We make small automation components and sell them through dealers to builders of assembly and inspection machines. They want a low, long-stroke pneumatic linear slide to carry a light gripper or lift unit over small optical and electronic parts.

1. Stroke 150 mm. Each end position can be set inward by up to 5 mm.
2. Payload 0.6 kg, with its centre of mass up to 20 mm above the table, travelling horizontally at up to 400 mm/s. It may reach either end at full speed without damage.
3. Supply: filtered air without oil, 2 to 5.5 bar; proof pressure 8.3 bar. Rated thrust 14 N at 5 bar, of which at least 10 N reaches the tooling. It must start at 2 bar.
4. No air may escape along the stroke, over the work.
5. Envelope at every carriage position, without hose fittings or tooling: 270 mm long, 45 mm wide, 24 mm high. Mass up to 450 g.
6. Machine base: six M2.5 screws fitted from above, in two rows 12 mm apart at 60 mm pitch, and two 3 mm dowels 100 mm apart in one row.
7. Tooling: four M3 threads, 24 mm across by 20 mm along the travel, and two 3 mm dowels 20 mm apart on the centreline.
8. Two M5 air connections, both at the same end.
9. Customers add 4 mm round magnetic switches, which must detect the carriage anywhere in its stroke.
10. Dealers set the stroke and replace worn end-stop parts with ordinary hex keys, without taking the guide apart.
11. Ambient temperature -10 to 60 °C.
12. Volume: 1,500 a year.

The designer's answer:

**What the thrust and the end knock ask for**

14 N at 0.5 MPa needs 28 mm² of piston, so the bore is 6 mm: 28.3 × 0.5 = 14.1 N, and 15.5 N at 5.5 bar. The 10 N at the tooling leaves 4.1 N for every seal and scraper.

The harder load is the stop. With about 95 g of moving parts, 0.695 kg at 0.4 m/s carries 0.056 J, and the air adds 15.5 N × 0.8 mm = 0.012 J while the bumper gives. I estimate a peak of 200 N, to be tested.

**Thrust out of a closed tube**

A rod cylinder needs a body longer than 150 mm and then pushes 150 mm of rod out of it. That is over 300 mm against the 270 allowed. A slotted rodless cylinder is short enough, but its sealing band runs along the work and can leak there.

I use a closed stainless tube, 7 mm outside, with a magnet piston inside and a magnetic mover outside. No moving seal opens to the room. The 0.5 mm wall sees 0.83 × 3 / 0.5 = 5 MPa at proof pressure.

**Magnets that hold through the stop**

At the stop the piston, about 6 g, still pushes 15.5 N and adds 0.006 × 290 m/s² = 1.7 N of inertia. The coupling must therefore hold 17.2 N. Each stack has four 3 mm neodymium rings between five 1.5 mm soft steel yokes. Like poles face each other across each yoke, and the outer stack is poled against the inner one. I estimate 25 N; every cylinder must pass a 19 N pull. At 60 °C the magnets lose about a tenth of their hold, which turns 19 N into 17 N, so that pull limit must be raised before release. Above its limit the coupling slips without harm.

The inner yokes stand 0.2 mm off the bore. They are centred on a 2.5 mm non-magnetic shaft, because the magnets pull any offset further aside. At 60 °C the acetal piston wear ring grows by about 0.026 mm from 5.92 mm, so it stays free in the bore.

**The cylinder lies inside the guide**

A bought miniature guide 10 mm high, a 12 mm mover and 4 mm of table thread stack up to 26 mm, which exceeds 24. Two 6 mm shafts in 12 mm ball bushings, one each side of the mover, need 36 mm before housing walls. With an 8 mm switch rail that passes 45 mm once the walls are added.

So the rail itself is a trough, 20 mm wide and 9.5 mm high, and the tube lies in it. The carriage straddles both, with its table at 21.5 mm. The base screws go down on either side of the tube.

Two circuits of 44 balls, 1.588 mm in diameter, run in gothic arches 20.5 mm apart. The knock pitches the carriage with 200 N × 23.5 mm = 4.7 N m. Nineteen balls a side, at 1.66 mm pitch, put 4,700 × 14.9 / 3,140 = 22 N on the end ball, or 32 N along its 45° contact. I estimate that a ball bears 160 N at rest. That holds only if the grinding wheel is dressed to the arch.

**The tube carries no payload**

A mover screwed to the table would load the thin tube with every alignment error. Instead, two studs drop 2.3 mm pins into cross slots 2.5 mm wide and 3.1 mm long. The price is 0.2 mm of lost motion along the stroke. The stops act on the carriage itself, so the end positions do not depend on it.

**Stops that can be set and stay set**

Each stop is an M5 bolt with a polyurethane bumper, 3.8 mm across and 3.2 mm long, which meets a hardened button on the carriage. The bolt runs through the end block's inner cheek and a tapped plate in a slot behind it. Two M2.5 screws draw the plate outward and jam the threads. The knock pushes the same way, on to flanks that already touch. With the bolt 5 mm in, its thread still fills the plate.

The block's screws sit only 3 mm above the base, while the stop is at 18 mm. The rail's end is hollowed by 0.2 mm so that the block bears on a heel and two toes. Two screws at about 1,300 N each keep the joint shut up to 2,600 × 1.9 / 16.9 = 290 N. This is the tightest margin in the structure.

**Air to the far end**

Both hoses meet the near block. A 2 mm bore through the 196 mm steel rail would be 98 diameters deep. An extruded switch rail along the side gets its 3 mm air bore from the die, along with two grooves for 4 mm switches. Hollow studs hold it and pass the air. The bore adds 217 × 7.1 mm² = 1.5 cm³ to be filled on the return stroke, against 4.2 cm³ of cylinder.

**Making 1,500 a year**

- Rail and carriage are milled from 16MnCr5, case-hardened round the tracks and form-ground. The cores stay soft behind the threads.
- End blocks, switch rail and mover are sawn from 6063 extrusions and then machined, so the outlines need no milling.
- Covers and return guides are moulded in acetal, since ball turns are awkward to cut.
- Bumpers and tube scrapers are moulded too.
- The tube's end caps are turned, so that no parting line crosses a seal groove.
- Small round metal parts are turned; flat plates are laser-cut.
- Balls, magnets, U-cups, O-rings, bonded seals, pins, screws and plugs are bought. Balls come in grades 0.001 mm apart, to give 0 to 0.002 mm of preload.

**Assembly and the dealer's bench**

1. Close the carriage with its covers, fill it with balls, and run it from a plastic arbor on to the rail.
2. Build piston and mover, bring them into register on the tube, fit the caps and pull-test.
3. Slide the cylinder into the carriage and fit the drive studs.
4. Fit the end blocks with their stops, then the sensor magnet and switch rail.
5. Plug the spare ports and leak-test.

The bumper is smaller than the M5 thread's 4.2 mm core, so it comes out through the end block with its bolt. The stop button, 3.5 mm across, follows through the same hole. It has a hex socket in its face, because spanner flats would lie under the cover that holds the balls in. With the carriage at that end, the key reaches 24.3 mm in from the block's outer face. The gap between carriage and block is then 2.1 mm, too narrow for the 7.8 mm button to drop into.

The keys are 2.5 mm for the bolt, 2 mm for its lock screws and 1.5 mm for the button. The lock screws take only 0.1 N m; I estimate that the plate yields at 0.25 N m, if its 420 steel is hardened to about 850 MPa, which isn't in the model yet. Even then, 5 N on a 50 mm key reaches that torque. The plate must become thicker, or bottom before it yields. Nothing ends the bolt's travel at 5 mm, so the instructions must.

**Check against the brief**

1. Stroke: met, 150 mm, with 5 mm of setting at each end.
2. Payload and speed: the end ball's 32 N is a fifth of the estimated 160 N. The 200 N knock against 290 N at the block joint is to be tested, also at -10 °C, where the bumper stiffens and the block screws lose some grip. If the joint opens, the bumper must be softer.
3. Air: rated thrust met, 14.1 N. With an estimated 2 to 3.5 N of seal drag, at least 10.6 N is left at 5 bar and 2.1 N at 2 bar, less the preloaded balls' friction, still to be worked out. Both are to be tested, as is proof pressure. At 8.3 bar the piston pushes 23.5 N, so the coupling may slip in that test.
4. No air along the stroke: met by the closed tube and the switch rail's closed bore; each unit is leak-tested.
5. Envelope: met, 244.6 mm over the plugs, 39 mm wide, 21.5 mm high. Mass: met, 390 g.
6. Base pattern: met; the carriage is moved aside to reach the end screws.
7. Tooling pattern: met. The dowel slot leaves only 0.5 mm of steel to one stop button's hole.
8. Air connections: met, both M5 in the near block.
9. Switches: the grooves cover the whole stroke. The field there, estimated at 6 mT, is to be tested.
10. Dealer work: three hex keys reach everything for setting the stroke and changing bolts, bumpers and stop buttons. Not met until the lock plate withstands an ordinary key. The socket's mouth takes a third of the button's face, so bumper wear against the socket is to be tested.
11. Temperature: ring clearance holds at 60 °C, but the coupling's hold there is open; seal drag at -10 °C is to be tested.
12. Volume: not shown yet; grinding time, tool costs and the extruder's smallest order are to be quoted for 1,500 a year.

design.py (build123d, millimetres) builds the pieces and their assembly, and ends with product, the parts list, where each made piece names the folder of its shop programs. Its other words: bodies: what moves as one, the first standing still; joins: how the copies of a body hold; joints: a tree, each at 0 in the pose drawn; after: joints that move first; holds_by: the pair that keeps a setting, or hand, or load; stops: copies that meet at the end of a range; order: each copy with the way it comes from, and how far; show: about six seconds of the product at work; stands: false if it is held, hung or bolted down; mounted: what a wall, door or bench holds; carries: the load of its use; yearly: how many are made in a year; spec: the ratings, loads, sizes and flows of such a product; drives: what moves each axis; tools: tool points with their payload. Part 1 of 2:

FILE: design.py
"""Long-stroke air slide table, 6 mm bore and 150 mm stroke: a magnetically coupled cylinder inside a ball guide."""

import math

from build123d import *

# One slide of the right-hand version: the ports are at the near end (-y), the switch rail on the right (+x).

# Threads: size and pitch
PITCH = {1.6: 0.35, 2: 0.4, 2.5: 0.45, 3: 0.5, 4: 0.7, 5: 0.8}
LEAD_IN, DEBURR = 0.3, 0.15  # chamfers at mouths, ends and edges
DIE_R = 0.3  # corners of the extrusions

# The axis
STROKE = 150
LENGTH = STROKE + 88
HEIGHT = 21.5
AXIS_Z = 9.5  # the tube above the base
STOP_Z = 18  # the stops above the base
TABLE_Y = -STROKE / 2  # the carriage rests on the near stop

# End blocks; lengths count from the face that meets the rail
BLOCK_L, BLOCK_W, TOWER_W = 21, 25.5, 19
BLOCK_BOTTOM, BLOCK_TOP, SHOULDER_Z = 0.5, 21.2, 12.5
BLOCK_BLEND, BLOCK_CHAMFER = 4, 1
BLOCK_SIDE = BLOCK_W - TOWER_W / 2  # the face that carries the switch rail
SLOT_AT, SLOT_W, SLOT_FLOOR = 8.5, 5.5, 14
MOUNT_X, MOUNT_Z, MOUNT_M, MOUNT_L, MOUNT_HOLE = 6, 3, 2.5, 22, 2.9
PIN_X, PIN_Z, PIN_D, PIN_L, PIN_OUT = 7.7, 5.6, 2, 6, 2.5  # two ISO 8734 pins in each end of the rail locate its block
PIN_HOLE, PIN_HOLE_DEPTH, PIN_SLOT_L, PIN_PILOT, PIN_PILOT_DEPTH = 2.02, 2.8, 2.3, 1.85, 3.3  # the block's hole and slot
NOTCH_W, NOTCH_DEPTH = 5.3, 4
LOCK_X, LOCK_M, LOCK_L, LOCK_HOLE, LOCK_BORE, LOCK_BORE_DEPTH = 6, 2.5, 8, 2.9, 5, 3.3  # length and depth
BOLT_M, BOLT_HOLE, BUMPER_ROOM = 5, 5.2, 1.7  # the thread starts so far in, which lets the bumper bulge
SEAT_D, SEAT_DEPTH = 7.05, 4.7  # the tube and its caps have 0.2 of end play
SEAT_SLOPE = 30  # degrees to the axis: the seat's mouth is wider than the O-ring on the cap, and closes it gradually
PORT_M, PORT_THREAD, PORT_DRILL = 5, 6, 7.5  # air ports M5 x 0.8, for fittings with 4 mm of thread
SPARE_THREAD, SPARE_DRILL = 4.4, 5.7  # the two spare B ports are shallow, since they cross other threads
PORT_A, PORT_B = (-3, 10), (11, 7.5)  # x, z in the end face
SIDE_A_AT, SIDE_A_Z, SIDE_A_THREAD, SIDE_A_DRILL = 7.5, 8, 5.5, 8.5  # depths
STUD_AT, SIDE_B_AT, STUD_Z, STUD_THREAD, STUD_DRILL = 6, 15, 6.5, 6.1, 7.3  # on the switch rail's side
GALLERY, GALLERY_D, GALLERY_END = (-1, 8.4), 3, 15.6
PASSAGE, PASSAGE_D, LINK_D = (10.2, 6.8), 2, 2.5

# Rail
RAIL_L, RAIL_W, RAIL_H = LENGTH - 2 * BLOCK_L, 20, 9.5
TROUGH_W, FLOOR_W, FLOOR_Z = 14, 5, 2.8
WALL_Z = FLOOR_Z + (TROUGH_W - FLOOR_W) / 2  # the trough's sides rise at 45 degrees
RELIEF_Z, RELIEF_W, RELIEF_DEPTH, RELIEF_R = 3.75, 3.2, 0.3, 0.4
HOLE_PITCH, HOLE_X, HOLE_PAIRS = 60, 6, 3
HOLE_D, HOLE_BORE, HOLE_FLOOR = 2.9, 5.1, 1.5  # for ISO 4762 M2.5
BASE_DOWEL_Y = 50
DOWEL_D, DOWEL_DEPTH, DOWEL_SLOT_L, DOWEL_PILOT, DOWEL_PILOT_DEPTH = 3, 3, 4, 2.8, 3.5  # for ISO 8734 pins, 3 mm
RAIL_THREAD, RAIL_DRILL = 6, 7
PIN_SEAT, PIN_SEAT_DEPTH = 1.98, PIN_L - PIN_OUT  # the pins are pressed home, 0.02 tight
# Each end is hollow between these heights, so that the screws press the block on to a heel and two toes: it stays shut up to 290 N on the stop
HEEL_Z, TOE_Z, END_RELIEF = 1.7, 7, 0.2

# Ball circuits
BALL_D = 1.588  # 1/16 inch; stocked in grades 0.001 apart, and chosen for each gauged rail and block to give 0 to 0.002 of preload
TRACK_X, RETURN_X, TRACK_Z = 10.25, 13.25, 7.5
ARCH_R, CONTACT_ANGLE = 0.85, 45  # gothic arches, four-point contact: a ball bears 160 N at rest, the guide 21 N m in pitch
ARCH_CENTRE = [(ARCH_R - BALL_D / 2) * f(math.radians(CONTACT_ANGLE)) for f in (math.cos, math.sin)]  # each flank's, beyond the ball's middle
ROOT_W, ROOT_REACH = 0.5, 1  # relief for the grinding wheel, and room for grease
MOUTH_D, MOUTH_L = 1.85, 1  # the tracks of block and rail flare at their ends, so that the balls take up their load gradually
RETURN_D, RETURN_LEAD_IN = 1.8, 0.15
TURN_X, TURN_R = (TRACK_X + RETURN_X) / 2, (RETURN_X - TRACK_X) / 2
ROW_BALLS, ROW_PITCH, TURN_ANGLES = 19, 1.66, (25, 90, 155)

# Carriage block
TABLE_L, TABLE_W, LEG_Z, TABLE_CHAMFER = 32, 30, 5, 0.5
CHANNEL_W, CHANNEL_Z, CHANNEL_R = 21, 15.5, 1.5
RECESS_W, RECESS_DEPTH = 19, 0.3
STEP_Z, STEP_DEPTH = 10, 0.2  # the left side is set back below its reference face
DECK_Z = HEIGHT - RECESS_DEPTH
TABLE_M, TABLE_PATTERN, TABLE_THREAD, TABLE_DRILL = 3, (24, 20), 4, 5.5
SIDE_PITCH, SIDE_Z, SIDE_THREAD, SIDE_DRILL = 12, HEIGHT - 3, 4.4, 5.4
TABLE_DOWEL_Y = 10
DRIVE_X, DRIVE_M, DRIVE_BORE, DRIVE_SEAT_Z = 7, 3, 5.4, 19.6  # thread and seat
STOPPER_M, STOPPER_THREAD, STOPPER_DRILL = 2, 2.9, 3.5  # flat-bottomed, it ends short of the table's dowel hole and slot
COVER_SCREW_X, COVER_SCREW_Z, COVER_M, COVER_SCREW_L, COVER_THREAD, COVER_DRILL = 12.5, 12, 1.6, 8, 3.9, 4.8  # length and depths
COVER_HEAD_D, COVER_HEAD_H = 2.8, 0.8  # low heads, 1.3 from the end block when the bumper is first touched

# Covers, return guides and scrapers
COVER_T, COVER_W, COVER_HOLE, DRAFT = 4, 29.4, 1.8, 0.5
COVER_GAP, LIP_TOP, SCOOP_D = 0.2, 10.3, 1.2  # to the rail's flank; the tongue that lifts the balls out of the track
CORE_X, CORE_W, CORE_H, CORE_R, CORE_DEPTH = 8, 10.4, 3, 1, 2.6  # pockets that keep the wall even
PEG_Z, PEG_D, PEG_L, PEG_HOLE, PEG_DRILL = 14.7, 1.5, 1.2, 1.6, 1.8  # two pegs line the ball turns up with the block
GUIDE_W, GUIDE_T, GUIDE_L, GUIDE_PLAY = 1.3, 1.2, 3.2, 0.05
GATE_ROOM_L, GATE_ROOM_DEPTH = 0.6, 0.8  # a step above each guide's pocket takes the vestige of its gate
WIPER_T, SCRAPER_T = 0.3, 0.61
WIPER_GRIP = 0.1  # how far its lips reach into the rail's flank, and half so far into the track
STOPPER_D, STOPPER_L, STOPPER_HOLE = 3.5, 5.2, 3.7
STOPPER_SHANK, STOPPER_RELIEF = 2.6, (1.5, 0.9)
STOPPER_KEY, STOPPER_KEY_DEPTH, STOPPER_KEY_DRILL = 1.5, 1.5, (1.55, 2.2)  # drill's diameter and depth; the key comes through the empty bolt hole

# Drive studs
DRIVE_HEAD_D, DRIVE_HEAD_H, DRIVE_SLOT = 4.8, 1.6, (0.8, 0.7)
DRIVE_THREAD_L, DRIVE_RELIEF, DRIVE_PIN_D, DRIVE_L = DRIVE_SEAT_Z - CHANNEL_Z, (2.3, 1.1), 2.3, 7

# Magnet stacks, inside and outside the tube
MAGNETS, MAGNET_T, YOKE_T = 4, 3, 1.5
STACK_PITCH = MAGNET_T + YOKE_T
STACK_L = MAGNETS * STACK_PITCH + YOKE_T
OUTER_MAGNET, OUTER_YOKE = (9.9, 7.4), (9.95, 7.3)  # outside, bore
INNER_MAGNET, INNER_YOKE = (5.5, 2.6), (5.6, 2.53)  # the yokes stand 0.2 off the bore, and all plays together take 0.11 of it
# Like poles face each other across every yoke, and each outer magnet is opposed to the inner one within it: so the coupling holds 25 N
INNER_NORTH = [(-1) ** k for k in range(MAGNETS)]  # the way of each north face along y, from the near end on
OUTER_NORTH = [-way for way in INNER_NORTH]
MAGNET_EDGE, NORTH_EDGE = 0.1, 0.3  # the wider chamfer marks the north face

# Mover
MOVER_L, MOVER_W, MOVER_TOP, WING_Z, BELLY_R, MOVER_CHAMFER = 32, 20.4, 15.2, 10.5, 6, 0.9
MOVER_BORE, WING_BLEND, MARK_BLEND, MARK_R, MARK_Z = 10, 0.5, 1.5, 0.5, 12.2
SOCKET_L, SOCKET_W, SOCKET_DEPTH = 3.1, 2.5, 3.5  # slots across the rail: the mover floats on the drive studs' pins
MOVER_SCREW_X, MOVER_SCREW_Z, MOVER_M, MOVER_SCREW_L, MOVER_THREAD, MOVER_DRILL = 6.5, 12.7, 2, 5, 5.2, 6.2  # depths
RETAINER_T, RETAINER_BORE, RETAINER_HOLE = 0.91, 8, 2.4
MOVER_RING, MOVER_RING_L = (9.95, 7.1), 3
STACK_PLAY = 0.1  # at each end of the outer stack; the scrapers' rubber takes it up
SPACER, SPACER_L, SPACER_RECESS = (9.95, 7.4), (MOVER_L - STACK_L) / 2 - MOVER_RING_L - STACK_PLAY, (9.1, 1.2)
HEEL, HEEL_L = (8.8, 7.3), 1.5  # the tube scraper's ring: outside, bore
LIP_ROOT, LIP_TIP, LIP_L = (7.7, 7.1), (7.3, 6.8), 0.6  # its lip: outside, bore

# Tube, end caps and piston
TUBE_D, BORE, TUBE_L = 7, 6, RAIL_L + 4
TUBE_END, TUBE_TAPER = (6.7, 6.3), 0.6  # outside and bore at its ends: the tapers open the scrapers' lips and let the seals in
CORD, GROOVE_W, CAP_GROOVE_D = 1, 1.3, 4.4  # O-rings of 1 mm cord, squeezed by 20 %
CUP_D, CUP_L, CUP_GROOVE_W = 3, 2, 2.5  # pneumatic U-cups 6 x 3 x 2 in their catalogue groove: the lips stay on the bore when the magnets pull the piston aside
CUP_PROFILE = [(1.3, 0), (1.9, 1.7), (1.6, CUP_L), (1, CUP_L), (0.4, 0.9)]  # free width and height of heel, lips' edges, tips, mouth and hollow
CAP_SPIGOT, CAP_SPIGOT_L, CAP_GROOVE_AT, CAP_BORE = 5.9, 3.6, 1.1, 2.5
CAP_FLANGE, CAP_FLANGE_L, CAP_STEP, CAP_STEP_L = 6.95, 0.8, 5.45, 1.1  # the air holds the seat's O-ring against the flange
CAP_NOSE_L, CAP_NOSE_SLOPE, CAP_NOSE_R = 0.7, 20, 0.3  # lead-in to ISO 3601-2, with rounded edges: it starts inside the O-ring's bore
CAP_NOSE = CAP_STEP - 2 * CAP_NOSE_L * math.tan(math.radians(CAP_NOSE_SLOPE))
SHAFT_D, SHAFT_M, SHAFT_END, SHAFT_THREAD, SHAFT_RELIEF = 2.5, 2, 5.5, 3.3, (1.5, 0.8)
SHAFT_L = STACK_L + 2 * SHAFT_END
PISTON_D, PISTON_L, PISTON_GROOVE_AT, PISTON_SLOT = 5.7, 8.5, 4, (0.8, 0.8)
PISTON_STEP, PISTON_STEP_L, PISTON_THREAD, PISTON_DRILL = 4.17, 2.6, 6.2, 6.9
PISTON_PILOT, PISTON_PILOT_DRILL = (2.53, 1.8), (2.4, 2.3)  # diameter and depth: reamed, it centres the piston end on the shaft's plain part
PISTON_RING, PISTON_RING_L = (5.92, 4.2), 2.5

# Stops
BOLT_L, BOLT_KEY, BOLT_KEY_DEPTH, BOLT_KEY_DRILL, BOLT_TRAVEL = 17, 2.5, 2.5, 3.3, 5  # length and depths
M5_CHAMFER = 0.5
BUMPER_D, BUMPER_H, BUMPER_R = 3.8, 3.2, 0.4  # 95 Shore A: full payload at full speed crushes it by 0.8, a quarter
BUMPER_STEM, BUMPER_SEAT, BUMPER_STEM_L = 2.6, 2.5, 2.6  # the stem stands on the floor of its seat
BARB_D, BARB_GROOVE, BARB_AT, BARB_W = 2.9, 3, 0.8, 1.1  # the stem's barb, and its groove in the seat
LOCK_T, LOCK_H, LOCK_R, LOCK_GAP = 3.42, 6.4, 1.5, 0.6

# Switch rail and its studs
BAR_W, BAR_TOP, BAR_L = 8, 20.8, LENGTH - (SIDE_B_AT - STUD_AT)
BAR_LEDGE, BAR_VEE, BAR_LIP = (2, 11.5), (3.7, 15.5), (1.5, 20.3)  # the inner side, from the face on the blocks
SWITCH_D, SWITCH_X, SWITCH_Z, SWITCH_MOUTH = 4.1, 6.2, (12.8, 17.8), 3  # grooves for 4 mm round switches
AIR_X, AIR_D = 3.6, 3
BAR_STUD_Y = BAR_L / 2 - (BLOCK_L - SIDE_B_AT)
BAR_HOLE, BAR_BORE, BAR_BORE_DEPTH = 5.2, 7.3, 2.3
BAR_RECESS, BAR_RECESS_DEPTH = 7.6, 0.8
BAR_BALL, BAR_BALL_SEAT, BAR_BALL_DEPTH, BAR_SEAT_DEPTH = 3.175, 3.15, 1.75, 2.7  # 1/8 inch balls close the air bore
STUD_HEAD_D, STUD_HEAD_H, STUD_SLOT = 7, 1.8, (1, 0.9)
STUD_L, STUD_COLLAR, STUD_NECK, STUD_NECK_END, STUD_BORE, STUD_CROSS = 11, 0.9, 3.8, 5, 2, 1.5
GASKET_T, PLUG_GASKET_D = 0.5, 7.8  # steel rings, on which studs and plugs are drawn tight
GASKET_WEB, GASKET_CREST, GASKET_LIP = 6.2, (5.6, 5.9), 0.07  # the ring's bore; the rubber lip in it, which stands out on both sides
PLUG_AF, PLUG_H, PLUG_L, PLUG_SLOT = 7, 2.8, 3.5, (1.2, 1.5)
BLANK_L, SHORT_BLANK_L = 4, 3  # flush plugs in thread sealant close the spare side ports; the short one clears port B's fitting

# Sensor magnet and its holder
HOLDER_T, HOLDER_L, HOLDER_TOP, HOLDER_R, HOLDER_CORNER = 0.46, 20, 21, 0.5, 1
HOLDER_TAB_W, HOLDER_GAP, HOLDER_REACH, HOLDER_HOLE, HOLDER_SCREW_L = 3, 0.8, 2.6, 3.4, 4
SENSOR_L, SENSOR_T, SENSOR_H, SENSOR_Z = 5, 2, 3, 15.5  # about 6 mT in both switch grooves, with holder and screws non-magnetic

ON_PLANE = (Align.CENTER, Align.CENTER, Align.MIN)
X, Y, Z = Vector(1, 0, 0), Vector(0, 1, 0), Vector(0, 0, 1)


def core(m):
    """The tap drill of a metric thread."""
    return round(m - PITCH[m], 2)


def hole(at, way, d, depth, lead_in=0, slope=45):
    """Cuts a hole into the piece that is being built."""
    with Locations(Plane(at, z_dir=way)):
        Cylinder(d / 2, depth, align=ON_PLANE, mode=Mode.SUBTRACT)
        if lead_in:
            Cone(d / 2 + lead_in, d / 2, lead_in / math.tan(math.radians(slope)), align=ON_PLANE, mode=Mode.SUBTRACT)


def tapped(at, way, m, thread, drill, lead_in=0):
    """Cuts a blind thread and its tap drill into the piece that is being built."""
    hole(at, way, m, thread, lead_in)
    hole(at, way, core(m), drill)


def both_sides(half):
    """A section's corners from those of its right half."""
    return [*half, *((-x, z) for x, z in reversed(half))]


def near(sketch, *points):
    """The corners of a sketch that lie nearest to these points."""
    return [sketch.vertices().sort_by_distance((*p, 0))[0] for p in points]


def half_section(corners):
    """Half of a round piece's section, from (diameter, z) corners."""
    with BuildSketch(Plane.XZ) as section:
        Polygon(*[(d / 2, z) for d, z in corners], align=None)
    return section.sketch


def driver_slot(top, size):
    """Cuts a screwdriver slot (width, depth) along X."""
    with Locations((0, 0, top - size[1])):
        Box(10, size[0], size[1], align=ON_PLANE, mode=Mode.SUBTRACT)


def ring(size, length):
    with BuildPart() as piece:
        with BuildSketch():
            Circle(size[0] / 2)
            Circle(size[1] / 2, mode=Mode.SUBTRACT)
        extrude(amount=length)
    return piece.part


# ---------------------------------------------------------------- the guide

RAIL_HOLES = [(x, (k - (HOLE_PAIRS - 1) / 2) * HOLE_PITCH) for k in range(HOLE_PAIRS) for x in (-HOLE_X, HOLE_X)]


def dowel_pair(x, y, z, way):
    """A reamed dowel hole at +y and a slot at -y."""
    hole((x, y, z), way, DOWEL_D, DOWEL_DEPTH, DEBURR)
    hole((x, y, z), way, DOWEL_PILOT, DOWEL_PILOT_DEPTH)
    with BuildSketch(Plane((x, -y, z), x_dir=Y, z_dir=way)) as slot:
        SlotOverall(DOWEL_SLOT_L, DOWEL_D)
    extrude(slot.sketch, amount=DOWEL_DEPTH, mode=Mode.SUBTRACT)


def tracks():
    """The room of both ball rows, half in the rail and half in the carriage block."""
    with BuildSketch() as arches:
        Circle(BALL_D)
        for i, j in ((1, 1), (-1, 1), (-1, -1), (1, -1)):
            with Locations((i * ARCH_CENTRE[0], j * ARCH_CENTRE[1])):
                Circle(ARCH_R, mode=Mode.INTERSECT)
    with BuildSketch() as rooms:
        with Locations(*both_sides([(TRACK_X, TRACK_Z)])):
            add(arches.sketch)
            Rectangle(2 * ROOT_REACH, ROOT_W)
    return rooms.sketch


def track_mouths(length):
    """Flares both ends of both tracks in the piece that is being built."""
    taper = (MOUTH_D - BALL_D) / 2 / MOUTH_L
    with Locations(*[Plane((x, end * length / 2, TRACK_Z), z_dir=-end * Y) for x in (-TRACK_X, TRACK_X) for end in (-1, 1)]):
        Cone(MOUTH_D / 2, MOUTH_D / 2 - 2 * MOUTH_L * taper, 2 * MOUTH_L, align=ON_PLANE, mode=Mode.SUBTRACT)


def make_rail():
    side = RAIL_W / 2
    with BuildPart() as rail:
        with BuildSketch(Plane.XZ) as section:
            trough = [(TROUGH_W / 2, RAIL_H), (TROUGH_W / 2, WALL_Z), (FLOOR_W / 2, FLOOR_Z)]
            Polygon(*both_sides([(side, 0), (side, RAIL_H), *trough]), align=None)
            chamfer(near(section, *both_sides([(side, 0), (side, RAIL_H), trough[0]])), LEAD_IN)
            with Locations(*both_sides([(side - RELIEF_DEPTH + RELIEF_W / 2, RELIEF_Z)])):
                RectangleRounded(RELIEF_W, RELIEF_W, RELIEF_R, mode=Mode.SUBTRACT)
            add(tracks(), mode=Mode.SUBTRACT)
        extrude(amount=RAIL_L / 2, both=True)
        track_mouths(RAIL_L)
        for x, y in RAIL_HOLES:
            hole((x, y, 0), Z, HOLE_D, RAIL_H, DEBURR)
            hole((x, y, HOLE_FLOOR), Z, HOLE_BORE, RAIL_H)
        dowel_pair(-HOLE_X, BASE_DOWEL_Y, 0, Z)
        for end in (-1, 1):
            with Locations((0, end * RAIL_L / 2, HEEL_Z)):
                Box(RAIL_W, 2 * END_RELIEF, TOE_Z - HEEL_Z, align=ON_PLANE, mode=Mode.SUBTRACT)
            for way in (-1, 1):
                tapped((way * MOUNT_X, end * RAIL_L / 2, MOUNT_Z), -end * Y, MOUNT_M, RAIL_THREAD, RAIL_DRILL)
                hole((way * PIN_X, end * (RAIL_L / 2 - END_RELIEF), PIN_Z), -end * Y, PIN_SEAT, PIN_SEAT_DEPTH - END_RELIEF, DEBURR)
    return rail.part


TABLE_HOLES = [(i * TABLE_PATTERN[0] / 2, j * TABLE_PATTERN[1] / 2) for j in (-1, 1) for i in (-j, j)]


def saddle(width, top):
    """The section that block, covers and scrapers share: a deck on two legs."""
    with BuildSketch() as section:
        corners = [(width / 2, top), (width / 2, LEG_Z), (CHANNEL_W / 2, LEG_Z), (CHANNEL_W / 2, CHANNEL_Z)]
        Polygon(*both_sides(corners)[::-1], align=None)
        fillet(near(section, *both_sides(corners[3:])), CHANNEL_R)
        chamfer(near(section, *both_sides(corners[:2])), TABLE_CHAMFER)
    return section.sketch


def make_carriage_block():
    with BuildPart() as block:
        with BuildSketch(Plane.XZ) as section:
            add(saddle(TABLE_W, HEIGHT))
            chamfer(near(section, *both_sides([(CHANNEL_W / 2, LEG_Z)])), LEAD_IN)
            Polygon(*both_sides([(RECESS_W / 2 - RECESS_DEPTH, DECK_Z), (RECESS_W / 2, HEIGHT)]), align=None, mode=Mode.SUBTRACT)
            with Locations((-TABLE_W / 2, STEP_Z / 2)):
                Rectangle(2 * STEP_DEPTH, STEP_Z, mode=Mode.SUBTRACT)
            add(tracks(), mode=Mode.SUBTRACT)
        extrude(amount=TABLE_L / 2, both=True)
        track_mouths(TABLE_L)
        for x, y in TABLE_HOLES:
            tapped((x, y, HEIGHT), -Z, TABLE_M, TABLE_THREAD, TABLE_DRILL, DEBURR)
        dowel_pair(0, TABLE_DOWEL_Y, DECK_Z, -Z)
        for side in (-1, 1):
            hole((side * DRIVE_X, 0, DRIVE_SEAT_Z), Z, DRIVE_BORE, HEIGHT)
            hole((side * DRIVE_X, 0, DRIVE_SEAT_Z), -Z, DRIVE_M, DRIVE_SEAT_Z - CHANNEL_Z)
            for y in (-SIDE_PITCH / 2, SIDE_PITCH / 2):
                tapped((side * TABLE_W / 2, y, SIDE_Z), -side * X, TABLE_M, SIDE_THREAD, SIDE_DRILL, DEBURR)
        for end in (-1, 1):
            tapped((0, end * TABLE_L / 2, STOP_Z), -end * Y, STOPPER_M, STOPPER_THREAD, STOPPER_DRILL)
            for x in (-COVER_SCREW_X, COVER_SCREW_X):
                tapped((x, end * TABLE_L / 2, COVER_SCREW_Z), -end * Y, COVER_M, COVER_THREAD, COVER_DRILL)
                hole((x, end * TABLE_L / 2, PEG_Z), -end * Y, PEG_HOLE, PEG_DRILL, RETURN_LEAD_IN)
            for x in (-RETURN_X, RETURN_X):
                hole((x, end * TABLE_L / 2, TRACK_Z), -end * Y, RETURN_D, TABLE_L, RETURN_LEAD_IN)
    return block.part


def end_face(gap=None, tongue=None):
    """The outline of cover, wiper and scraper plate; lips reach to within gap of the rail, with a tongue in its track."""
    with BuildSketch() as face:
        add(saddle(COVER_W, DECK_Z))
        if tongue:
            for side in (-1, 1):
                with Locations((side * (RAIL_W / 2 + gap + 0.5), (LEG_Z + LIP_TOP) / 2)):
                    Rectangle(1, LIP_TOP - LEG_Z)
                with Locations((side * TRACK_X, TRACK_Z)):
                    Circle(tongue / 2)
    return face.sketch


def end_holes():
    """The holes for the stopper and the two screws."""
    with BuildSketch() as holes:
        with Locations((0, STOP_Z)):
            Circle(STOPPER_HOLE / 2)
        with Locations(*both_sides([(COVER_SCREW_X, COVER_SCREW_Z)])):
            Circle(COVER_HOLE / 2)
    return holes.sketch


def guide_outline(play=0):
    """The return guide as it lies on the block's end, about the middle of the turn."""
    with BuildSketch() as outline:
        Rectangle(GUIDE_W + 2 * play, GUIDE_L + 2 * play)
    return outline.sketch


def make_cover():
    """It lies with the face that meets the block on z = 0; Y is the height above the base."""
    with BuildPart() as cover:
        extrude(end_face(COVER_GAP, SCOOP_D), amount=COVER_T, taper=DRAFT)
        extrude(end_holes(), amount=COVER_T, mode=Mode.SUBTRACT)
        with BuildSketch():
            with Locations(*both_sides([(CORE_X, (CHANNEL_Z + DECK_Z) / 2)])):
                RectangleRounded(CORE_W, CORE_H, CORE_R)
        extrude(amount=CORE_DEPTH, taper=2 * DRAFT, mode=Mode.SUBTRACT)
        fillet(cover.edges().filter_by_position(Axis.Z, CORE_DEPTH - 0.01, CORE_DEPTH + 0.01), CORE_R / 2)
        for x in (-TURN_X, TURN_X):
            with Locations(Plane((x, TRACK_Z, 0), z_dir=Y)):
                Torus(TURN_R, RETURN_D / 2, mode=Mode.SUBTRACT)
                Cylinder(TURN_R, RETURN_D, mode=Mode.SUBTRACT)
            extrude(Pos(x, TRACK_Z) * guide_outline(GUIDE_PLAY), amount=GUIDE_T + GUIDE_PLAY, mode=Mode.SUBTRACT)
            with Locations((x, TRACK_Z + (GUIDE_L + GATE_ROOM_L) / 2 + GUIDE_PLAY, 0)):
                Box(GUIDE_W + 2 * GUIDE_PLAY, GATE_ROOM_L, GATE_ROOM_DEPTH, align=ON_PLANE, mode=Mode.SUBTRACT)
        with BuildSketch():
            with Locations(*both_sides([(COVER_SCREW_X, PEG_Z)])):
                Circle(PEG_D / 2)
        extrude(amount=-PEG_L)
        chamfer(cover.edges().group_by(Axis.Z)[0], RETURN_LEAD_IN)
    return cover.part


def make_return_guide():
    """A small bar with a waist, round which the balls turn."""
    with BuildPart() as guide:
        extrude(guide_outline(), amount=GUIDE_T)
        with Locations(Plane((0, 0, 0), z_dir=Y)):
            Torus(TURN_R, RETURN_D / 2, mode=Mode.SUBTRACT)
    return guide.part


def make_rail_wiper():
    with BuildPart() as wiper:
        with BuildSketch():
            add(end_face(-WIPER_GRIP, BALL_D + WIPER_GRIP))
            add(end_holes(), mode=Mode.SUBTRACT)
        extrude(amount=WIPER_T)
    return wiper.part


def make_scraper_plate():
    with BuildPart() as plate:
        with BuildSketch():
            add(end_face())
            add(end_holes(), mode=Mode.SUBTRACT)
        extrude(amount=SCRAPER_T)
    return plate.part


def make_stopper_screw():
    """z = 0 bears on the carriage block."""
    (neck, relief), c = STOPPER_RELIEF, LEAD_IN
    with BuildPart() as screw:
        revolve(half_section([(0, -STOPPER_SHANK), (STOPPER_M - 2 * c, -STOPPER_SHANK), (STOPPER_M, c - STOPPER_SHANK), (STOPPER_M, -relief), (neck, -relief), (neck, 0),
                              (STOPPER_D, 0), (STOPPER_D, STOPPER_L - DEBURR), (STOPPER_D - 2 * DEBURR, STOPPER_L), (0, STOPPER_L)]), Axis.Z)
        hole((0, 0, STOPPER_L), -Z, *STOPPER_KEY_DRILL, DEBURR)
        hexagon_socket(STOPPER_L, STOPPER_KEY, STOPPER_KEY_DEPTH)
    return screw.part


def make_drive_stud():
    """z = 0 bears in the table's counterbore."""
    (neck, relief), c = DRIVE_RELIEF, LEAD_IN
    with BuildPart() as stud:
        revolve(half_section([(0, -DRIVE_L), (DRIVE_PIN_D - 2 * c, -DRIVE_L), (DRIVE_PIN_D, c - DRIVE_L), (DRIVE_PIN_D, -DRIVE_THREAD_L - c),
                              (DRIVE_M, -DRIVE_THREAD_L), (DRIVE_M, -relief), (neck, -relief), (neck, 0), (DRIVE_HEAD_D, 0), (DRIVE_HEAD_D, DRIVE_HEAD_H), (0, DRIVE_HEAD_H)]), Axis.Z)
        driver_slot(DRIVE_HEAD_H, DRIVE_SLOT)
    return stud.part


HOLDER_BENDS = (SENSOR_Z - SENSOR_H / 2 + HOLDER_R, SENSOR_Z + SENSOR_H / 2 - HOLDER_R)  # where they start


def make_magnet_holder():
    """x = 0 lies on the carriage's side; a ledge and a tab are bent out below and above the magnet."""
    (low, high), out = HOLDER_BENDS, HOLDER_R + HOLDER_T
    with BuildPart() as holder:
        with BuildSketch(Plane.YZ) as plate:
            with Locations((0, (HOLDER_TOP + low) / 2)):
                Rectangle(HOLDER_L, HOLDER_TOP - low)
            fillet(plate.vertices().group_by(Axis.Y)[-1], HOLDER_CORNER)
            with Locations((0, (HOLDER_TOP + high) / 2)):
                Rectangle(HOLDER_TAB_W + 2 * HOLDER_GAP, HOLDER_TOP - high, mode=Mode.SUBTRACT)
            with Locations(*both_sides([(SIDE_PITCH / 2, SIDE_Z)])):
                Circle(HOLDER_HOLE / 2, mode=Mode.SUBTRACT)
        extrude(amount=HOLDER_T)
        for z, up, width in ((low, -1, HOLDER_L), (high, 1, HOLDER_TAB_W)):
            with BuildSketch(Plane.XZ) as bend:
                Polygon((0, z), (HOLDER_T, z), (HOLDER_T, z + up * HOLDER_R), (HOLDER_REACH, z + up * HOLDER_R), (HOLDER_REACH, z + up * out), (0, z + up * out), align=None)
                fillet(near(bend, (0, z + up * out)), out - 1e-4)
                fillet(near(bend, (HOLDER_T, z + up * HOLDER_R)), HOLDER_R - 1e-4)
            extrude(amount=width / 2, both=True)
    return holder.part


# ---------------------------------------------------------------- the cylinder

def mover_section(marked=True):
    """About the tube's axis: two wings on a round belly. The extrusion has a groove on one side and a wider blend on the other."""
    top, under = MOVER_TOP - AXIS_Z, WING_Z - AXIS_Z
    with BuildSketch() as section:
        with Locations((0, (top + under) / 2)):
            Rectangle(MOVER_W, top - under)
        Circle(BELLY_R)
        with Locations((0, top + 1)):
            Rectangle(MOVER_W, 2, mode=Mode.SUBTRACT)
        chamfer(near(section, *both_sides([(MOVER_W / 2, top)])), MOVER_CHAMFER)
        fillet(near(section, (BELLY_R, under)), WING_BLEND)
        fillet(near(section, (-BELLY_R, under)), MARK_BLEND if marked else WING_BLEND)
        if marked:
            with Locations((MOVER_W / 2 + MARK_R / 3, MARK_Z - AXIS_Z)):
                Circle(MARK_R, mode=Mode.SUBTRACT)
    return section.sketch


MOVER_SCREWS = both_sides([(MOVER_SCREW_X, MOVER_SCREW_Z - AXIS_Z)])


def make_mover_body():
    with BuildPart() as body:
        with BuildSketch(Plane.XZ):
            add(mover_section())
        extrude(amount=MOVER_L / 2, both=True)
        for end in (-1, 1):
            hole((0, end * MOVER_L / 2, 0), -end * Y, MOVER_BORE, MOVER_L / 2, LEAD_IN)
            for x, z in MOVER_SCREWS:
                tapped((x, end * MOVER_L / 2, z), -end * Y, MOVER_M, MOVER_THREAD, MOVER_DRILL)
        with BuildSketch(Plane.XY.offset(MOVER_TOP - AXIS_Z)):
            with Locations(*both_sides([(DRIVE_X, 0)])):
                SlotOverall(SOCKET_L, SOCKET_W)
        extrude(amount=-SOCKET_DEPTH, mode=Mode.SUBTRACT)
        top = body.faces().filter_by(Plane.XY).sort_by(Axis.Z)[-1]
        chamfer([edge for mouth in top.inner_wires() for edge in mouth.edges()], LEAD_IN)
    return body.part


def make_retaining_plate():
    with BuildPart() as plate:
        with BuildSketch():
            add(mover_section(marked=False))
            Circle(RETAINER_BORE / 2, mode=Mode.SUBTRACT)
            with Locations(*MOVER_SCREWS):
                Circle(RETAINER_HOLE / 2, mode=Mode.SUBTRACT)
        extrude(amount=RETAINER_T)
    return plate.part


def make_outer_yoke():
    return ring(OUTER_YOKE, YOKE_T)


def make_inner_yoke():
    return ring(INNER_YOKE, YOKE_T)


def make_mover_wear_ring():
    return ring(MOVER_RING, MOVER_RING_L)


def make_piston_wear_ring():
    return ring(PISTON_RING, PISTON_RING_L)


def make_spacer():
    with BuildPart() as spacer:
        add(ring(SPACER, SPACER_L))
        hole((0, 0, SPACER_L), -Z, *SPACER_RECESS)
    return spacer.part


def make_tube_scraper():
    """A ring with a thin lip at its outer end, which the tube stretches."""
    tip = HEEL_L + LIP_L
    with BuildPart() as scraper:
        revolve(half_section([(HEEL[1], 0), (HEEL[0], 0), (HEEL[0], HEEL_L), (LIP_ROOT[0], HEEL_L), (LIP_TIP[0], tip), (LIP_TIP[1], tip), (LIP_ROOT[1], HEEL_L)]), Axis.Z)
    return scraper.part


def make_tube():
    with BuildPart() as tube:
        end = [(BORE, TUBE_TAPER), (TUBE_END[1], 0), (TUBE_END[0], 0), (TUBE_D, TUBE_TAPER)]
        revolve(half_section([*end, *((d, TUBE_L - z) for d, z in reversed(end))]), Axis.Z)
    return tube.part


def make_end_cap():
    """z = 0 meets the tube's end; the spigot points to -z."""
    groove, land, c = -CAP_GROOVE_AT, CAP_FLANGE_L + CAP_STEP_L, LEAD_IN
    top = land + CAP_NOSE_L
    with BuildPart() as cap:
        revolve(half_section([(CAP_BORE, -CAP_SPIGOT_L), (CAP_SPIGOT - 2 * c, -CAP_SPIGOT_L), (CAP_SPIGOT, c - CAP_SPIGOT_L), (CAP_SPIGOT, groove - GROOVE_W), (CAP_GROOVE_D, groove - GROOVE_W),
                              (CAP_GROOVE_D, groove), (CAP_SPIGOT, groove), (CAP_SPIGOT, 0), (CAP_FLANGE, 0), (CAP_FLANGE, CAP_FLANGE_L), (CAP_STEP, CAP_FLANGE_L),
                              (CAP_STEP, land), (CAP_NOSE, top), (CAP_BORE, top)]), Axis.Z)
        nose = cap.faces().filter_by(GeomType.CONE).sort_by(Axis.Z)[-1]
        fillet(nose.edges().filter_by(GeomType.CIRCLE), CAP_NOSE_R)
    return cap.part


def make_piston_shaft():
    (neck, relief), tip, c = SHAFT_RELIEF, SHAFT_L / 2, LEAD_IN
    run_out, shoulder = tip - SHAFT_THREAD, tip - SHAFT_THREAD - relief
    end = [(SHAFT_D, shoulder - DEBURR), (SHAFT_D - 2 * DEBURR, shoulder), (neck, shoulder), (neck, run_out), (SHAFT_M, run_out), (SHAFT_M, tip - c), (SHAFT_M - 2 * c, tip), (0, tip)]
    with BuildPart() as shaft:
        revolve(half_section([*end, *((d, -z) for d, z in reversed(end))]), Axis.Z)
    return shaft.part


def make_piston_end():
    """z = 0 bears on the stack."""
    groove, c = PISTON_GROOVE_AT, LEAD_IN
    with BuildPart() as end:
        revolve(half_section([(0, 0), (PISTON_STEP, 0), (PISTON_STEP, PISTON_STEP_L), (PISTON_D, PISTON_STEP_L), (PISTON_D, groove), (CUP_D, groove), (CUP_D, groove + CUP_GROOVE_W),
                              (PISTON_D, groove + CUP_GROOVE_W), (PISTON_D, PISTON_L - c), (PISTON_D - 2 * c, PISTON_L), (0, PISTON_L)]), Axis.Z)
        tapped((0, 0, 0), Z, SHAFT_M, PISTON_THREAD, PISTON_DRILL)
        hole((0, 0, 0), Z, *PISTON_PILOT_DRILL)
        hole((0, 0, 0), Z, *PISTON_PILOT)
        driver_slot(PISTON_L, PISTON_SLOT)
    return end.part


# ---------------------------------------------------------------- end blocks and stops

def block_section():
    tower = TOWER_W / 2
    corners = [(-tower, BLOCK_BOTTOM), (BLOCK_SIDE, BLOCK_BOTTOM), (BLOCK_SIDE, SHOULDER_Z), (tower, SHOULDER_Z), (tower, BLOCK_TOP), (-tower, BLOCK_TOP)]
    with BuildSketch() as section:
        Polygon(*corners, align=None)
        fillet(near(section, corners[3]), BLOCK_BLEND)
        chamfer(near(section, corners[2], *corners[4:]), BLOCK_CHAMFER)
        fillet(near(section, *corners[:2]), DIE_R)
    return section.sketch


def end_block(end):
    """What both blocks have. y = 0 meets the rail; end is -1 at the near end and 1 at the far one."""
    out, face = end * Y, end * BLOCK_L
    with BuildPart() as block:
        with BuildSketch(Plane.XZ):
            add(block_section())
        extrude(amount=BLOCK_L, dir=out)
        with Locations((0, end * (SLOT_AT + SLOT_W / 2), SLOT_FLOOR)):
            Box(2 * BLOCK_SIDE, SLOT_W, BLOCK_TOP, align=ON_PLANE, mode=Mode.SUBTRACT)
        hole((0, 0, STOP_Z), out, BOLT_M, SLOT_AT)
        hole((0, 0, STOP_Z), out, BOLT_HOLE, BUMPER_ROOM)
        hole((0, face, STOP_Z), -out, BOLT_HOLE, BLOCK_L - SLOT_AT - SLOT_W, DEBURR)
        for side in (-1, 1):
            hole((side * LOCK_X, face, STOP_Z), -out, LOCK_HOLE, BLOCK_L - SLOT_AT - SLOT_W)
            hole((side * LOCK_X, face, STOP_Z), -out, LOCK_BORE, LOCK_BORE_DEPTH, DEBURR)
            hole((side * MOUNT_X, face, MOUNT_Z), -out, MOUNT_HOLE, BLOCK_L)
            with BuildSketch(Plane.XZ.offset(-face)):
                with Locations((side * MOUNT_X, 0)):
                    SlotCenterToCenter(2 * MOUNT_Z, NOTCH_W, rotation=90)
            extrude(amount=NOTCH_DEPTH, dir=-out, mode=Mode.SUBTRACT)
        hole((-PIN_X, 0, PIN_Z), out, PIN_HOLE, PIN_HOLE_DEPTH, DEBURR)
        hole((-PIN_X, 0, PIN_Z), out, PIN_PILOT, PIN_PILOT_DEPTH)
        with BuildSketch(Plane.XZ):
            with Locations((PIN_X, PIN_Z)):
                SlotOverall(PIN_SLOT_L, PIN_HOLE)
        extrude(amount=PIN_HOLE_DEPTH, dir=out, mode=Mode.SUBTRACT)
        hole((0, 0, AXIS_Z), out, SEAT_D, SEAT_DEPTH, LEAD_IN, SEAT_SLOPE)
        hole((GALLERY[0], 0, GALLERY[1]), out, GALLERY_D, GALLERY_END)
        tapped((PORT_A[0], face, PORT_A[1]), -out, PORT_M, PORT_THREAD, PORT_DRILL, LEAD_IN)
        tapped((-TOWER_W / 2, end * SIDE_A_AT, SIDE_A_Z), X, PORT_M, SIDE_A_THREAD, SIDE_A_DRILL, LEAD_IN)
    return block.part


def make_port_block():
    """Port A feeds the near chamber; port B feeds the switch rail's stud and stays apart from it."""
    with BuildPart() as block:
        add(end_block(-1))
        tapped((BLOCK_SIDE, -STUD_AT, STUD_Z), -X, PORT_M, STUD_THREAD, STUD_DRILL, LEAD_IN)
        tapped((BLOCK_SIDE, -SIDE_B_AT, STUD_Z), -X, PORT_M, SPARE_THREAD, SPARE_DRILL, LEAD_IN)
        tapped((PORT_B[0], -BLOCK_L, PORT_B[1]), Y, PORT_M, PORT_THREAD, PORT_DRILL, LEAD_IN)
        hole((PASSAGE[0], -BLOCK_L, PASSAGE[1]), Y, PASSAGE_D, BLOCK_L - STUD_AT)
    return block.part


def make_far_block():
    """The stud sits in the side port, from which a passage runs to the far chamber."""
    with BuildPart() as block:
        add(end_block(1))
        tapped((BLOCK_SIDE, SIDE_B_AT, STUD_Z), -X, PORT_M, STUD_THREAD, STUD_DRILL, LEAD_IN)
        tapped((PORT_B[0], BLOCK_L, PORT_B[1]), -Y, PORT_M, SPARE_THREAD, SPARE_DRILL, LEAD_IN)
        hole((BLOCK_SIDE, SIDE_B_AT, STUD_Z), -X, LINK_D, BLOCK_SIDE - GALLERY[0])
    return block.part


def make_adjusting_bolt():
    """The bumper's end is at z = 0."""
    with BuildPart() as bolt:
        Cylinder(BOLT_M / 2, BOLT_L, align=ON_PLANE)
        chamfer(bolt.edges().filter_by(GeomType.CIRCLE), M5_CHAMFER)
        hole((0, 0, 0), Z, BUMPER_SEAT, BUMPER_STEM_L, DEBURR)
        hole((0, 0, BARB_AT), Z, BARB_GROOVE, BARB_W)
        hole((0, 0, BOLT_L), -Z, BOLT_KEY, BOLT_KEY_DRILL)
        with BuildSketch(Plane.XY.offset(BOLT_L)):
            RegularPolygon(BOLT_KEY / 2, 6, major_radius=False)
        extrude(amount=-BOLT_KEY_DEPTH, mode=Mode.SUBTRACT)
    return bolt.part


def make_bumper():
    """The head lies below z = 0, the stem above it."""
    with BuildPart() as bumper:
        revolve(half_section([(0, -BUMPER_H), (BUMPER_D, -BUMPER_H), (BUMPER_D, 0), (BUMPER_STEM, 0), (BUMPER_STEM, BARB_AT), (BARB_D, BARB_AT + DEBURR), (BUMPER_STEM, BARB_AT + BARB_W),
                              (BUMPER_STEM, BUMPER_STEM_L - LEAD_IN), (BUMPER_STEM - 2 * LEAD_IN, BUMPER_STEM_L), (0, BUMPER_STEM_L)]), Axis.Z)
        fillet(bumper.edges().filter_by(GeomType.CIRCLE).sort_by(Axis.Z)[0], BUMPER_R)
    return bumper.part


def make_lock_plate():
    with BuildPart() as plate:
        with BuildSketch():
            RectangleRounded(TOWER_W, LOCK_H, LOCK_R)
            Circle(BOLT_M / 2, mode=Mode.SUBTRACT)
            with Locations(*both_sides([(LOCK_X, 0)])):
                Circle(LOCK_M / 2, mode=Mode.SUBTRACT)
        extrude(amount=LOCK_T)
    return plate.part


# ---------------------------------------------------------------- switch rail

def bar_section():
    """x = 0 lies on the end blocks."""
    with BuildSketch() as section:
        Polygon((0, BLOCK_BOTTOM), (BAR_W, BLOCK_BOTTOM), (BAR_W, BAR_TOP), (BAR_LIP[0], BAR_TOP), BAR_LIP, BAR_VEE, BAR_LEDGE, (0, BAR_LEDGE[1]), align=None)
        with Locations(*[(SWITCH_X, z) for z in SWITCH_Z]):
            Circle(SWITCH_D / 2, mode=Mode.SUBTRACT)
            Rectangle(BAR_W, SWITCH_MOUTH, align=(Align.MIN, Align.CENTER), mode=Mode.SUBTRACT)
        fillet([*section.vertices().group_by(Axis.X)[0], *section.vertices().group_by(Axis.X)[-1], *near(section, (BAR_LIP[0], BAR_TOP), BAR_VEE)], DIE_R)
        with Locations((AIR_X, STUD_Z)):
            Circle(AIR_D / 2, mode=Mode.SUBTRACT)
    return section.sketch


def make_switch_rail():
    with BuildPart() as bar:
        with BuildSketch(Plane.XZ):
            add(bar_section())
        extrude(amount=BAR_L / 2, both=True)
        for end in (-1, 1):
            hole((0, end * BAR_STUD_Y, STUD_Z), X, BAR_HOLE, BAR_W)
            hole((0, end * BAR_STUD_Y, STUD_Z), X, BAR_RECESS, BAR_RECESS_DEPTH)
            hole((BAR_W, end * BAR_STUD_Y, STUD_Z), -X, BAR_BORE, BAR_BORE_DEPTH)
            hole((AIR_X, end * BAR_L / 2, STUD_Z), -end * Y, BAR_BALL_SEAT, BAR_SEAT_DEPTH, LEAD_IN)
    return bar.part


STUD_SEAT_X = BAR_W - BAR_BORE_DEPTH + GASKET_T  # the underside of the head, from the block's side
STUD_CROSS_Z = AIR_X - STUD_SEAT_X


def make_rail_stud():
    """A banjo bolt: air passes from the neck through a cross hole and out at the tip. z = 0 is under the head."""
    c = M5_CHAMFER
    with BuildPart() as stud:
        revolve(half_section([(0, -STUD_L), (PORT_M - 2 * c, -STUD_L), (PORT_M, c - STUD_L), (PORT_M, -STUD_NECK_END), (STUD_NECK, -STUD_NECK_END), (STUD_NECK, -STUD_COLLAR),
                              (PORT_M, -STUD_COLLAR), (PORT_M, 0), (STUD_HEAD_D, 0), (STUD_HEAD_D, STUD_HEAD_H), (0, STUD_HEAD_H)]), Axis.Z)
        hole((0, 0, -STUD_L), Z, STUD_BORE, STUD_L + STUD_CROSS_Z + STUD_CROSS / 2)
        hole((-PORT_M, 0, STUD_CROSS_Z), X, STUD_CROSS, 2 * PORT_M)
        driver_slot(STUD_HEAD_H, STUD_SLOT)
    return stud.part


# ---------------------------------------------------------------- bought parts

def hexagon_socket(top, key, depth):
    with BuildSketch(Plane.XY.offset(top)) as socket:
        RegularPolygon(key / 2, 6, major_radius=False)
    extrude(socket.sketch, amount=-depth, mode=Mode.SUBTRACT)


def screw_blank(m, length, head_d, head_h, edge):
    with BuildPart() as screw:
        revolve(half_section([(0, -length), (0.76 * m, -length), (m, 0.12 * m - length), (m, 0), (head_d, 0), (head_d, head_h), (0, head_h)]), Axis.Z)
        fillet(screw.edges().filter_by(GeomType.CIRCLE).sort_by(Axis.Z)[-1], edge)
    return screw.part


def make_cap_screw(m, length):
    """ISO 4762."""
    head, key = {2: (3.8, 1.5), 2.5: (4.5, 2)}[m]
    with BuildPart() as screw:
        add(screw_blank(m, length, head, m, m / 8))
        hexagon_socket(m, key, 0.55 * m)
    return screw.part


def make_cover_screw():
    """JCIS 10-70 pan head, type 3, M1.6."""
    with BuildPart() as screw:
        add(screw_blank(COVER_M, COVER_SCREW_L, COVER_HEAD_D, COVER_HEAD_H, 0.5))
        with Locations((0, 0, COVER_HEAD_H)):
            Box(1.6, 0.4, 1.1, mode=Mode.SUBTRACT)
            Box(0.4, 1.6, 1.1, mode=Mode.SUBTRACT)
    return screw.part


def make_holder_screw():
    """ISO 7380 M3."""
    with BuildPart() as screw:
        add(screw_blank(TABLE_M, HOLDER_SCREW_L, 5.7, 1.65, 1.4))
        hexagon_socket(1.65, 2, 1.1)
    return screw.part


def make_blanking_plug(length):
    """ISO 4026 M5."""
    with BuildPart() as plug:
        Cylinder(PORT_M / 2, length, align=(Align.CENTER, Align.CENTER, Align.MAX))
        chamfer(plug.edges().filter_by(GeomType.CIRCLE), 0.5)
        hexagon_socket(0, 2.5, 0.39 * length)
    return plug.part


def make_port_plug():
    corners = PLUG_AF / math.cos(math.pi / 6)
    with BuildPart() as plug:
        revolve(half_section([(0, -PLUG_L), (PORT_M - 1, -PLUG_L), (PORT_M, 0.5 - PLUG_L), (PORT_M, 0), (corners + 0.2, 0), (corners + 0.2, PLUG_H - 0.4), (PLUG_AF - 0.2, PLUG_H), (0, PLUG_H)]), Axis.Z)
        with BuildSketch(Plane.XY.offset(-PLUG_L)):
            RegularPolygon(corners / 2, 6, rotation=30)
        extrude(amount=PLUG_L + PLUG_H, mode=Mode.INTERSECT)
        driver_slot(PLUG_H, PLUG_SLOT)
    return plug.part


def make_gasket_lip():
    """The rubber that is bonded into a gasket's steel ring, as it stands free."""
    under = [(PORT_M, GASKET_T / 4), *((d, -GASKET_LIP) for d in GASKET_CREST), (GASKET_WEB, 0)]
    with BuildPart() as lip:
        revolve(half_section([*under, *((d, GASKET_T - z) for d, z in reversed(under))]), Axis.Z)
    return lip.part


def make_block_pin():
    """ISO 8734; z = 0 stands in the rail."""
    with BuildPart() as pin:
        Cylinder(PIN_D / 2, PIN_L, align=ON_PLANE)
        chamfer(pin.edges().filter_by(GeomType.CIRCLE), DEBURR)
    return pin.part


def make_ring_magnet(size):
    """About its middle; the north face looks to +z."""
    with BuildPart() as magnet:
        Cylinder(size[0] / 2, MAGNET_T)
        chamfer(magnet.edges().filter_by(GeomType.CIRCLE).sort_by(Axis.Z)[0], MAGNET_EDGE)
        chamfer(magnet.edges().filter_by(GeomType.CIRCLE).sort_by(Axis.Z)[-1], NORTH_EDGE)
        Cylinder(size[1] / 2, MAGNET_T, mode=Mode.SUBTRACT)
    return magnet.part


def make_o_ring(middle):
    """As it sits, by the diameter of its cord's middle."""
    with BuildPart() as seal:
        Torus(middle / 2, CORD / 2)
    return seal.part


def make_piston_seal():
    """A U-cup as it stands free: the heel is at z = 0, and the lips look to +z."""
    middle = (BORE + CUP_D) / 2
    with BuildPart() as seal:
        revolve(half_section([(middle + offset, z) for offset, z in both_sides(CUP_PROFILE)]), Axis.Z)
    return seal.part


def make_ball(d):
    with BuildPart() as ball:
        Sphere(d / 2)
    return ball.part

def make_sensor_magnet():
    with BuildPart() as magnet:
        Box(SENSOR_T, SENSOR_L, SENSOR_H)
        chamfer(magnet.edges().filter_by(Axis.Y), HOLDER_R * 0.7)
    return magnet.part


# ---------------------------------------------------------------- places

ENDS = (-1, 1)  # near, far; left, right


def facing(at, way, turn=0):
    """A round piece's place: its z points this way."""
    way = Vector(way)
    return Plane(at, x_dir=Y if abs(way.X) > 0.5 else X, z_dir=way).location * Rot(0, 0, turn)


def upright(y, end, x=0, z=0):
    """A flat piece's place across the rail: its z points to that end, its y up."""
    return Plane((x, y, z), x_dir=-end * X, z_dir=end * Y).location


def on_tube(offset, end=1):
    """On the cylinder's axis, so far from the carriage's middle toward that end."""
    return facing((0, TABLE_Y + end * offset, AXIS_Z), end * Y)


def row(x):
    return [(x, TABLE_Y + (k - (ROW_BALLS - 1) / 2) * ROW_PITCH, TRACK_Z) for k in range(ROW_BALLS)]


def turn(side, end, angles=TURN_ANGLES):
    """Places in a cover: 0 degrees is the return bore's mouth, 180 the track's."""
    return [(side * (TURN_X + TURN_R * math.cos(math.radians(a))), TABLE_Y + end * (TABLE_L / 2 + TURN_R * math.sin(math.radians(a))), TRACK_Z) for a in angles]


def circuit(side):
    """One side's balls in the order of filling: far turn, return bore, near turn, track."""
    return [*turn(side, 1), *row(side * RETURN_X)[::-1], *turn(side, -1), *row(side * TRACK_X)]


STOP_Y = STROKE / 2 + TABLE_L / 2 + STOPPER_L  # where stopper and bumper meet
BLOCK_Y, END_Y = RAIL_L / 2, LENGTH / 2
BAR_Y = END_Y - BAR_L / 2
STUD_Y = (BAR_Y - BAR_STUD_Y, BAR_Y + BAR_STUD_Y)
PLUGS = [(PORT_A, -1, 90), (PORT_A, 1, 30), (PORT_B, 1, 90)]  # port, end, how the slot stands
YOKES_AT = [k * STACK_PITCH - STACK_L / 2 for k in range(MAGNETS + 1)]
MAGNETS_Y = [TABLE_Y + at + YOKE_T + MAGNET_T / 2 for at in YOKES_AT[:-1]]

if __name__ == "__main__":
    cover, guide, wiper, scraper_plate = make_cover(), make_return_guide(), make_rail_wiper(), make_scraper_plate()
    stopper, drive_stud, ball, cover_screw, holder_screw = make_stopper_screw(), make_drive_stud(), make_ball(BALL_D), make_cover_screw(), make_holder_screw()
    outer_yoke, outer_magnet, inner_yoke, inner_magnet = make_outer_yoke(), make_ring_magnet(OUTER_MAGNET), make_inner_yoke(), make_ring_magnet(INNER_MAGNET)
    mover_ring, spacer, tube_scraper, retainer = make_mover_wear_ring(), make_spacer(), make_tube_scraper(), make_retaining_plate()
    piston_end, piston_ring, end_cap = make_piston_end(), make_piston_wear_ring(), make_end_cap()
    piston_seal, bore_seal = make_piston_seal(), make_o_ring((BORE + CAP_GROOVE_D) / 2)
    seat_seal, rail_seal = make_o_ring((SEAT_D + CAP_STEP) / 2), make_o_ring(BAR_RECESS - CORD)
    bolt, bumper, lock_plate, rail_stud, bar_ball = make_adjusting_bolt(), make_bumper(), make_lock_plate(), make_rail_stud(), make_ball(BAR_BALL)
    mount_screw, lock_screw, mover_screw = make_cap_screw(MOUNT_M, MOUNT_L), make_cap_screw(LOCK_M, LOCK_L), make_cap_screw(MOVER_M, MOVER_SCREW_L)
    port_plug, block_pin = make_port_plug(), make_block_pin()
    gasket_lip, plug_ring, stud_ring = make_gasket_lip(), ring((PLUG_GASKET_D, GASKET_WEB), GASKET_T), ring((STUD_HEAD_D, GASKET_WEB), GASKET_T)

    assembly = Compound(children=[
        Location() * make_rail(),  # Rail-1
        Location((0, -BLOCK_Y, 0)) * make_port_block(),  # Port block-1
        Location((0, BLOCK_Y, 0)) * make_far_block(),  # Far block-1
        *[facing((x, e * (END_Y - NOTCH_DEPTH), MOUNT_Z), e * Y) * mount_screw for e in ENDS for x in (-MOUNT_X, MOUNT_X)],  # Block screw
        *[facing((x, e * (BLOCK_Y + PIN_OUT - PIN_L), PIN_Z), e * Y) * block_pin for e in ENDS for x in (-PIN_X, PIN_X)],  # Block pin
        facing((0, -TUBE_L / 2, AXIS_Z), Y) * make_tube(),  # Tube-1
        *[facing((0, e * TUBE_L / 2, AXIS_Z), e * Y) * end_cap for e in ENDS],  # End cap
        *[facing((0, e * (TUBE_L / 2 - CAP_GROOVE_AT - GROOVE_W / 2), AXIS_Z), Y) * bore_seal for e in ENDS],  # Tube O-ring
        *[facing((0, e * (TUBE_L / 2 + CAP_FLANGE_L + CAP_STEP_L / 2), AXIS_Z), Y) * seat_seal for e in ENDS],  # Seat O-ring
        *[facing((0, e * (STOP_Y + BUMPER_H), STOP_Z), e * Y) * bolt for e in ENDS],  # Adjusting bolt
        *[facing((0, e * (STOP_Y + BUMPER_H), STOP_Z), e * Y) * bumper for e in ENDS],  # Bumper
        *[upright(e * (BLOCK_Y + SLOT_AT + LOCK_GAP), e, z=STOP_Z) * lock_plate for e in ENDS],  # Lock plate
        *[facing((x, e * (END_Y - LOCK_BORE_DEPTH), STOP_Z), e * Y) * lock_screw for e in ENDS for x in (-LOCK_X, LOCK_X)],  # Lock screw
        *[facing((x, e * (END_Y + GASKET_T), z), e * Y, a) * port_plug for (x, z), e, a in PLUGS],  # Port plug
        *[facing((x, e * END_Y, z), e * Y) * gasket_lip for (x, z), e, a in PLUGS],  # Plug gasket
        *[facing((x, e * END_Y, z), e * Y) * plug_ring for (x, z), e, a in PLUGS],  # Plug gasket ring
        facing((BLOCK_SIDE, -BLOCK_Y - SIDE_B_AT, STUD_Z), X) * make_blanking_plug(SHORT_BLANK_L),  # Short blanking plug-1
        facing((-TOWER_W / 2, BLOCK_Y + SIDE_A_AT, SIDE_A_Z), -X) * make_blanking_plug(BLANK_L),  # Blanking plug-1
        Location((BLOCK_SIDE, BAR_Y, 0)) * make_switch_rail(),  # Switch rail-1
        *[Location((BLOCK_SIDE + AIR_X, BAR_Y + e * (BAR_L / 2 - BAR_BALL_DEPTH), STUD_Z)) * bar_ball for e in ENDS],  # Bore plug
        *[facing((BLOCK_SIDE + STUD_SEAT_X, y, STUD_Z), X, a) * rail_stud for y, a in zip(STUD_Y, (60, 135))],  # Rail stud
        *[facing((BLOCK_SIDE + BAR_W - BAR_BORE_DEPTH, y, STUD_Z), X) * gasket_lip for y in STUD_Y],  # Stud gasket
        *[facing((BLOCK_SIDE + BAR_W - BAR_BORE_DEPTH, y, STUD_Z), X) * stud_ring for y in STUD_Y],  # Stud gasket ring
        *[facing((BLOCK_SIDE + BAR_RECESS_DEPTH / 2, y, STUD_Z), X) * rail_seal for y in STUD_Y],  # Rail O-ring
        Location((0, TABLE_Y, 0)) * make_carriage_block(),  # Carriage block-1
        *[upright(TABLE_Y + e * TABLE_L / 2, e) * cover for e in ENDS],  # Cover
        *[upright(TABLE_Y + e * TABLE_L / 2, e, s * TURN_X, TRACK_Z) * guide for e in ENDS for s in ENDS],  # Return guide
        *[upright(TABLE_Y + e * (TABLE_L / 2 + COVER_T), e) * wiper for e in ENDS],  # Rail wiper
        *[upright(TABLE_Y + e * (TABLE_L / 2 + COVER_T + WIPER_T), e) * scraper_plate for e in ENDS],  # Scraper plate
        *[facing((s * COVER_SCREW_X, TABLE_Y + e * (TABLE_L / 2 + COVER_T + WIPER_T + SCRAPER_T), COVER_SCREW_Z), e * Y) * cover_screw for e in ENDS for s in ENDS],  # Cover screw
        *[Location(at) * ball for s in ENDS for at in circuit(s)],  # Ball
        *[facing((0, TABLE_Y + e * TABLE_L / 2, STOP_Z), e * Y) * stopper for e in ENDS],  # Stopper screw
        *[facing((s * DRIVE_X, TABLE_Y, DRIVE_SEAT_Z), Z, a) * drive_stud for s, a in zip(ENDS, (80, 25))],  # Drive stud
        Location((TABLE_W / 2, TABLE_Y, 0)) * make_magnet_holder(),  # Magnet holder-1
        Location((TABLE_W / 2 + HOLDER_T + SENSOR_T / 2, TABLE_Y, SENSOR_Z)) * make_sensor_magnet(),  # Sensor magnet-1
        *[facing((TABLE_W / 2 + HOLDER_T, TABLE_Y + e * SIDE_PITCH / 2, SIDE_Z), X) * holder_screw for e in ENDS],  # Holder screw
        Location((0, TABLE_Y, AXIS_Z)) * make_mover_body(),  # Mover body-1
        *[on_tube(at) * outer_yoke for at in YOKES_AT],  # Outer yoke
        *[facing((0, y, AXIS_Z), north * Y) * outer_magnet for y, north in zip(MAGNETS_Y, OUTER_NORTH)],  # Outer magnet
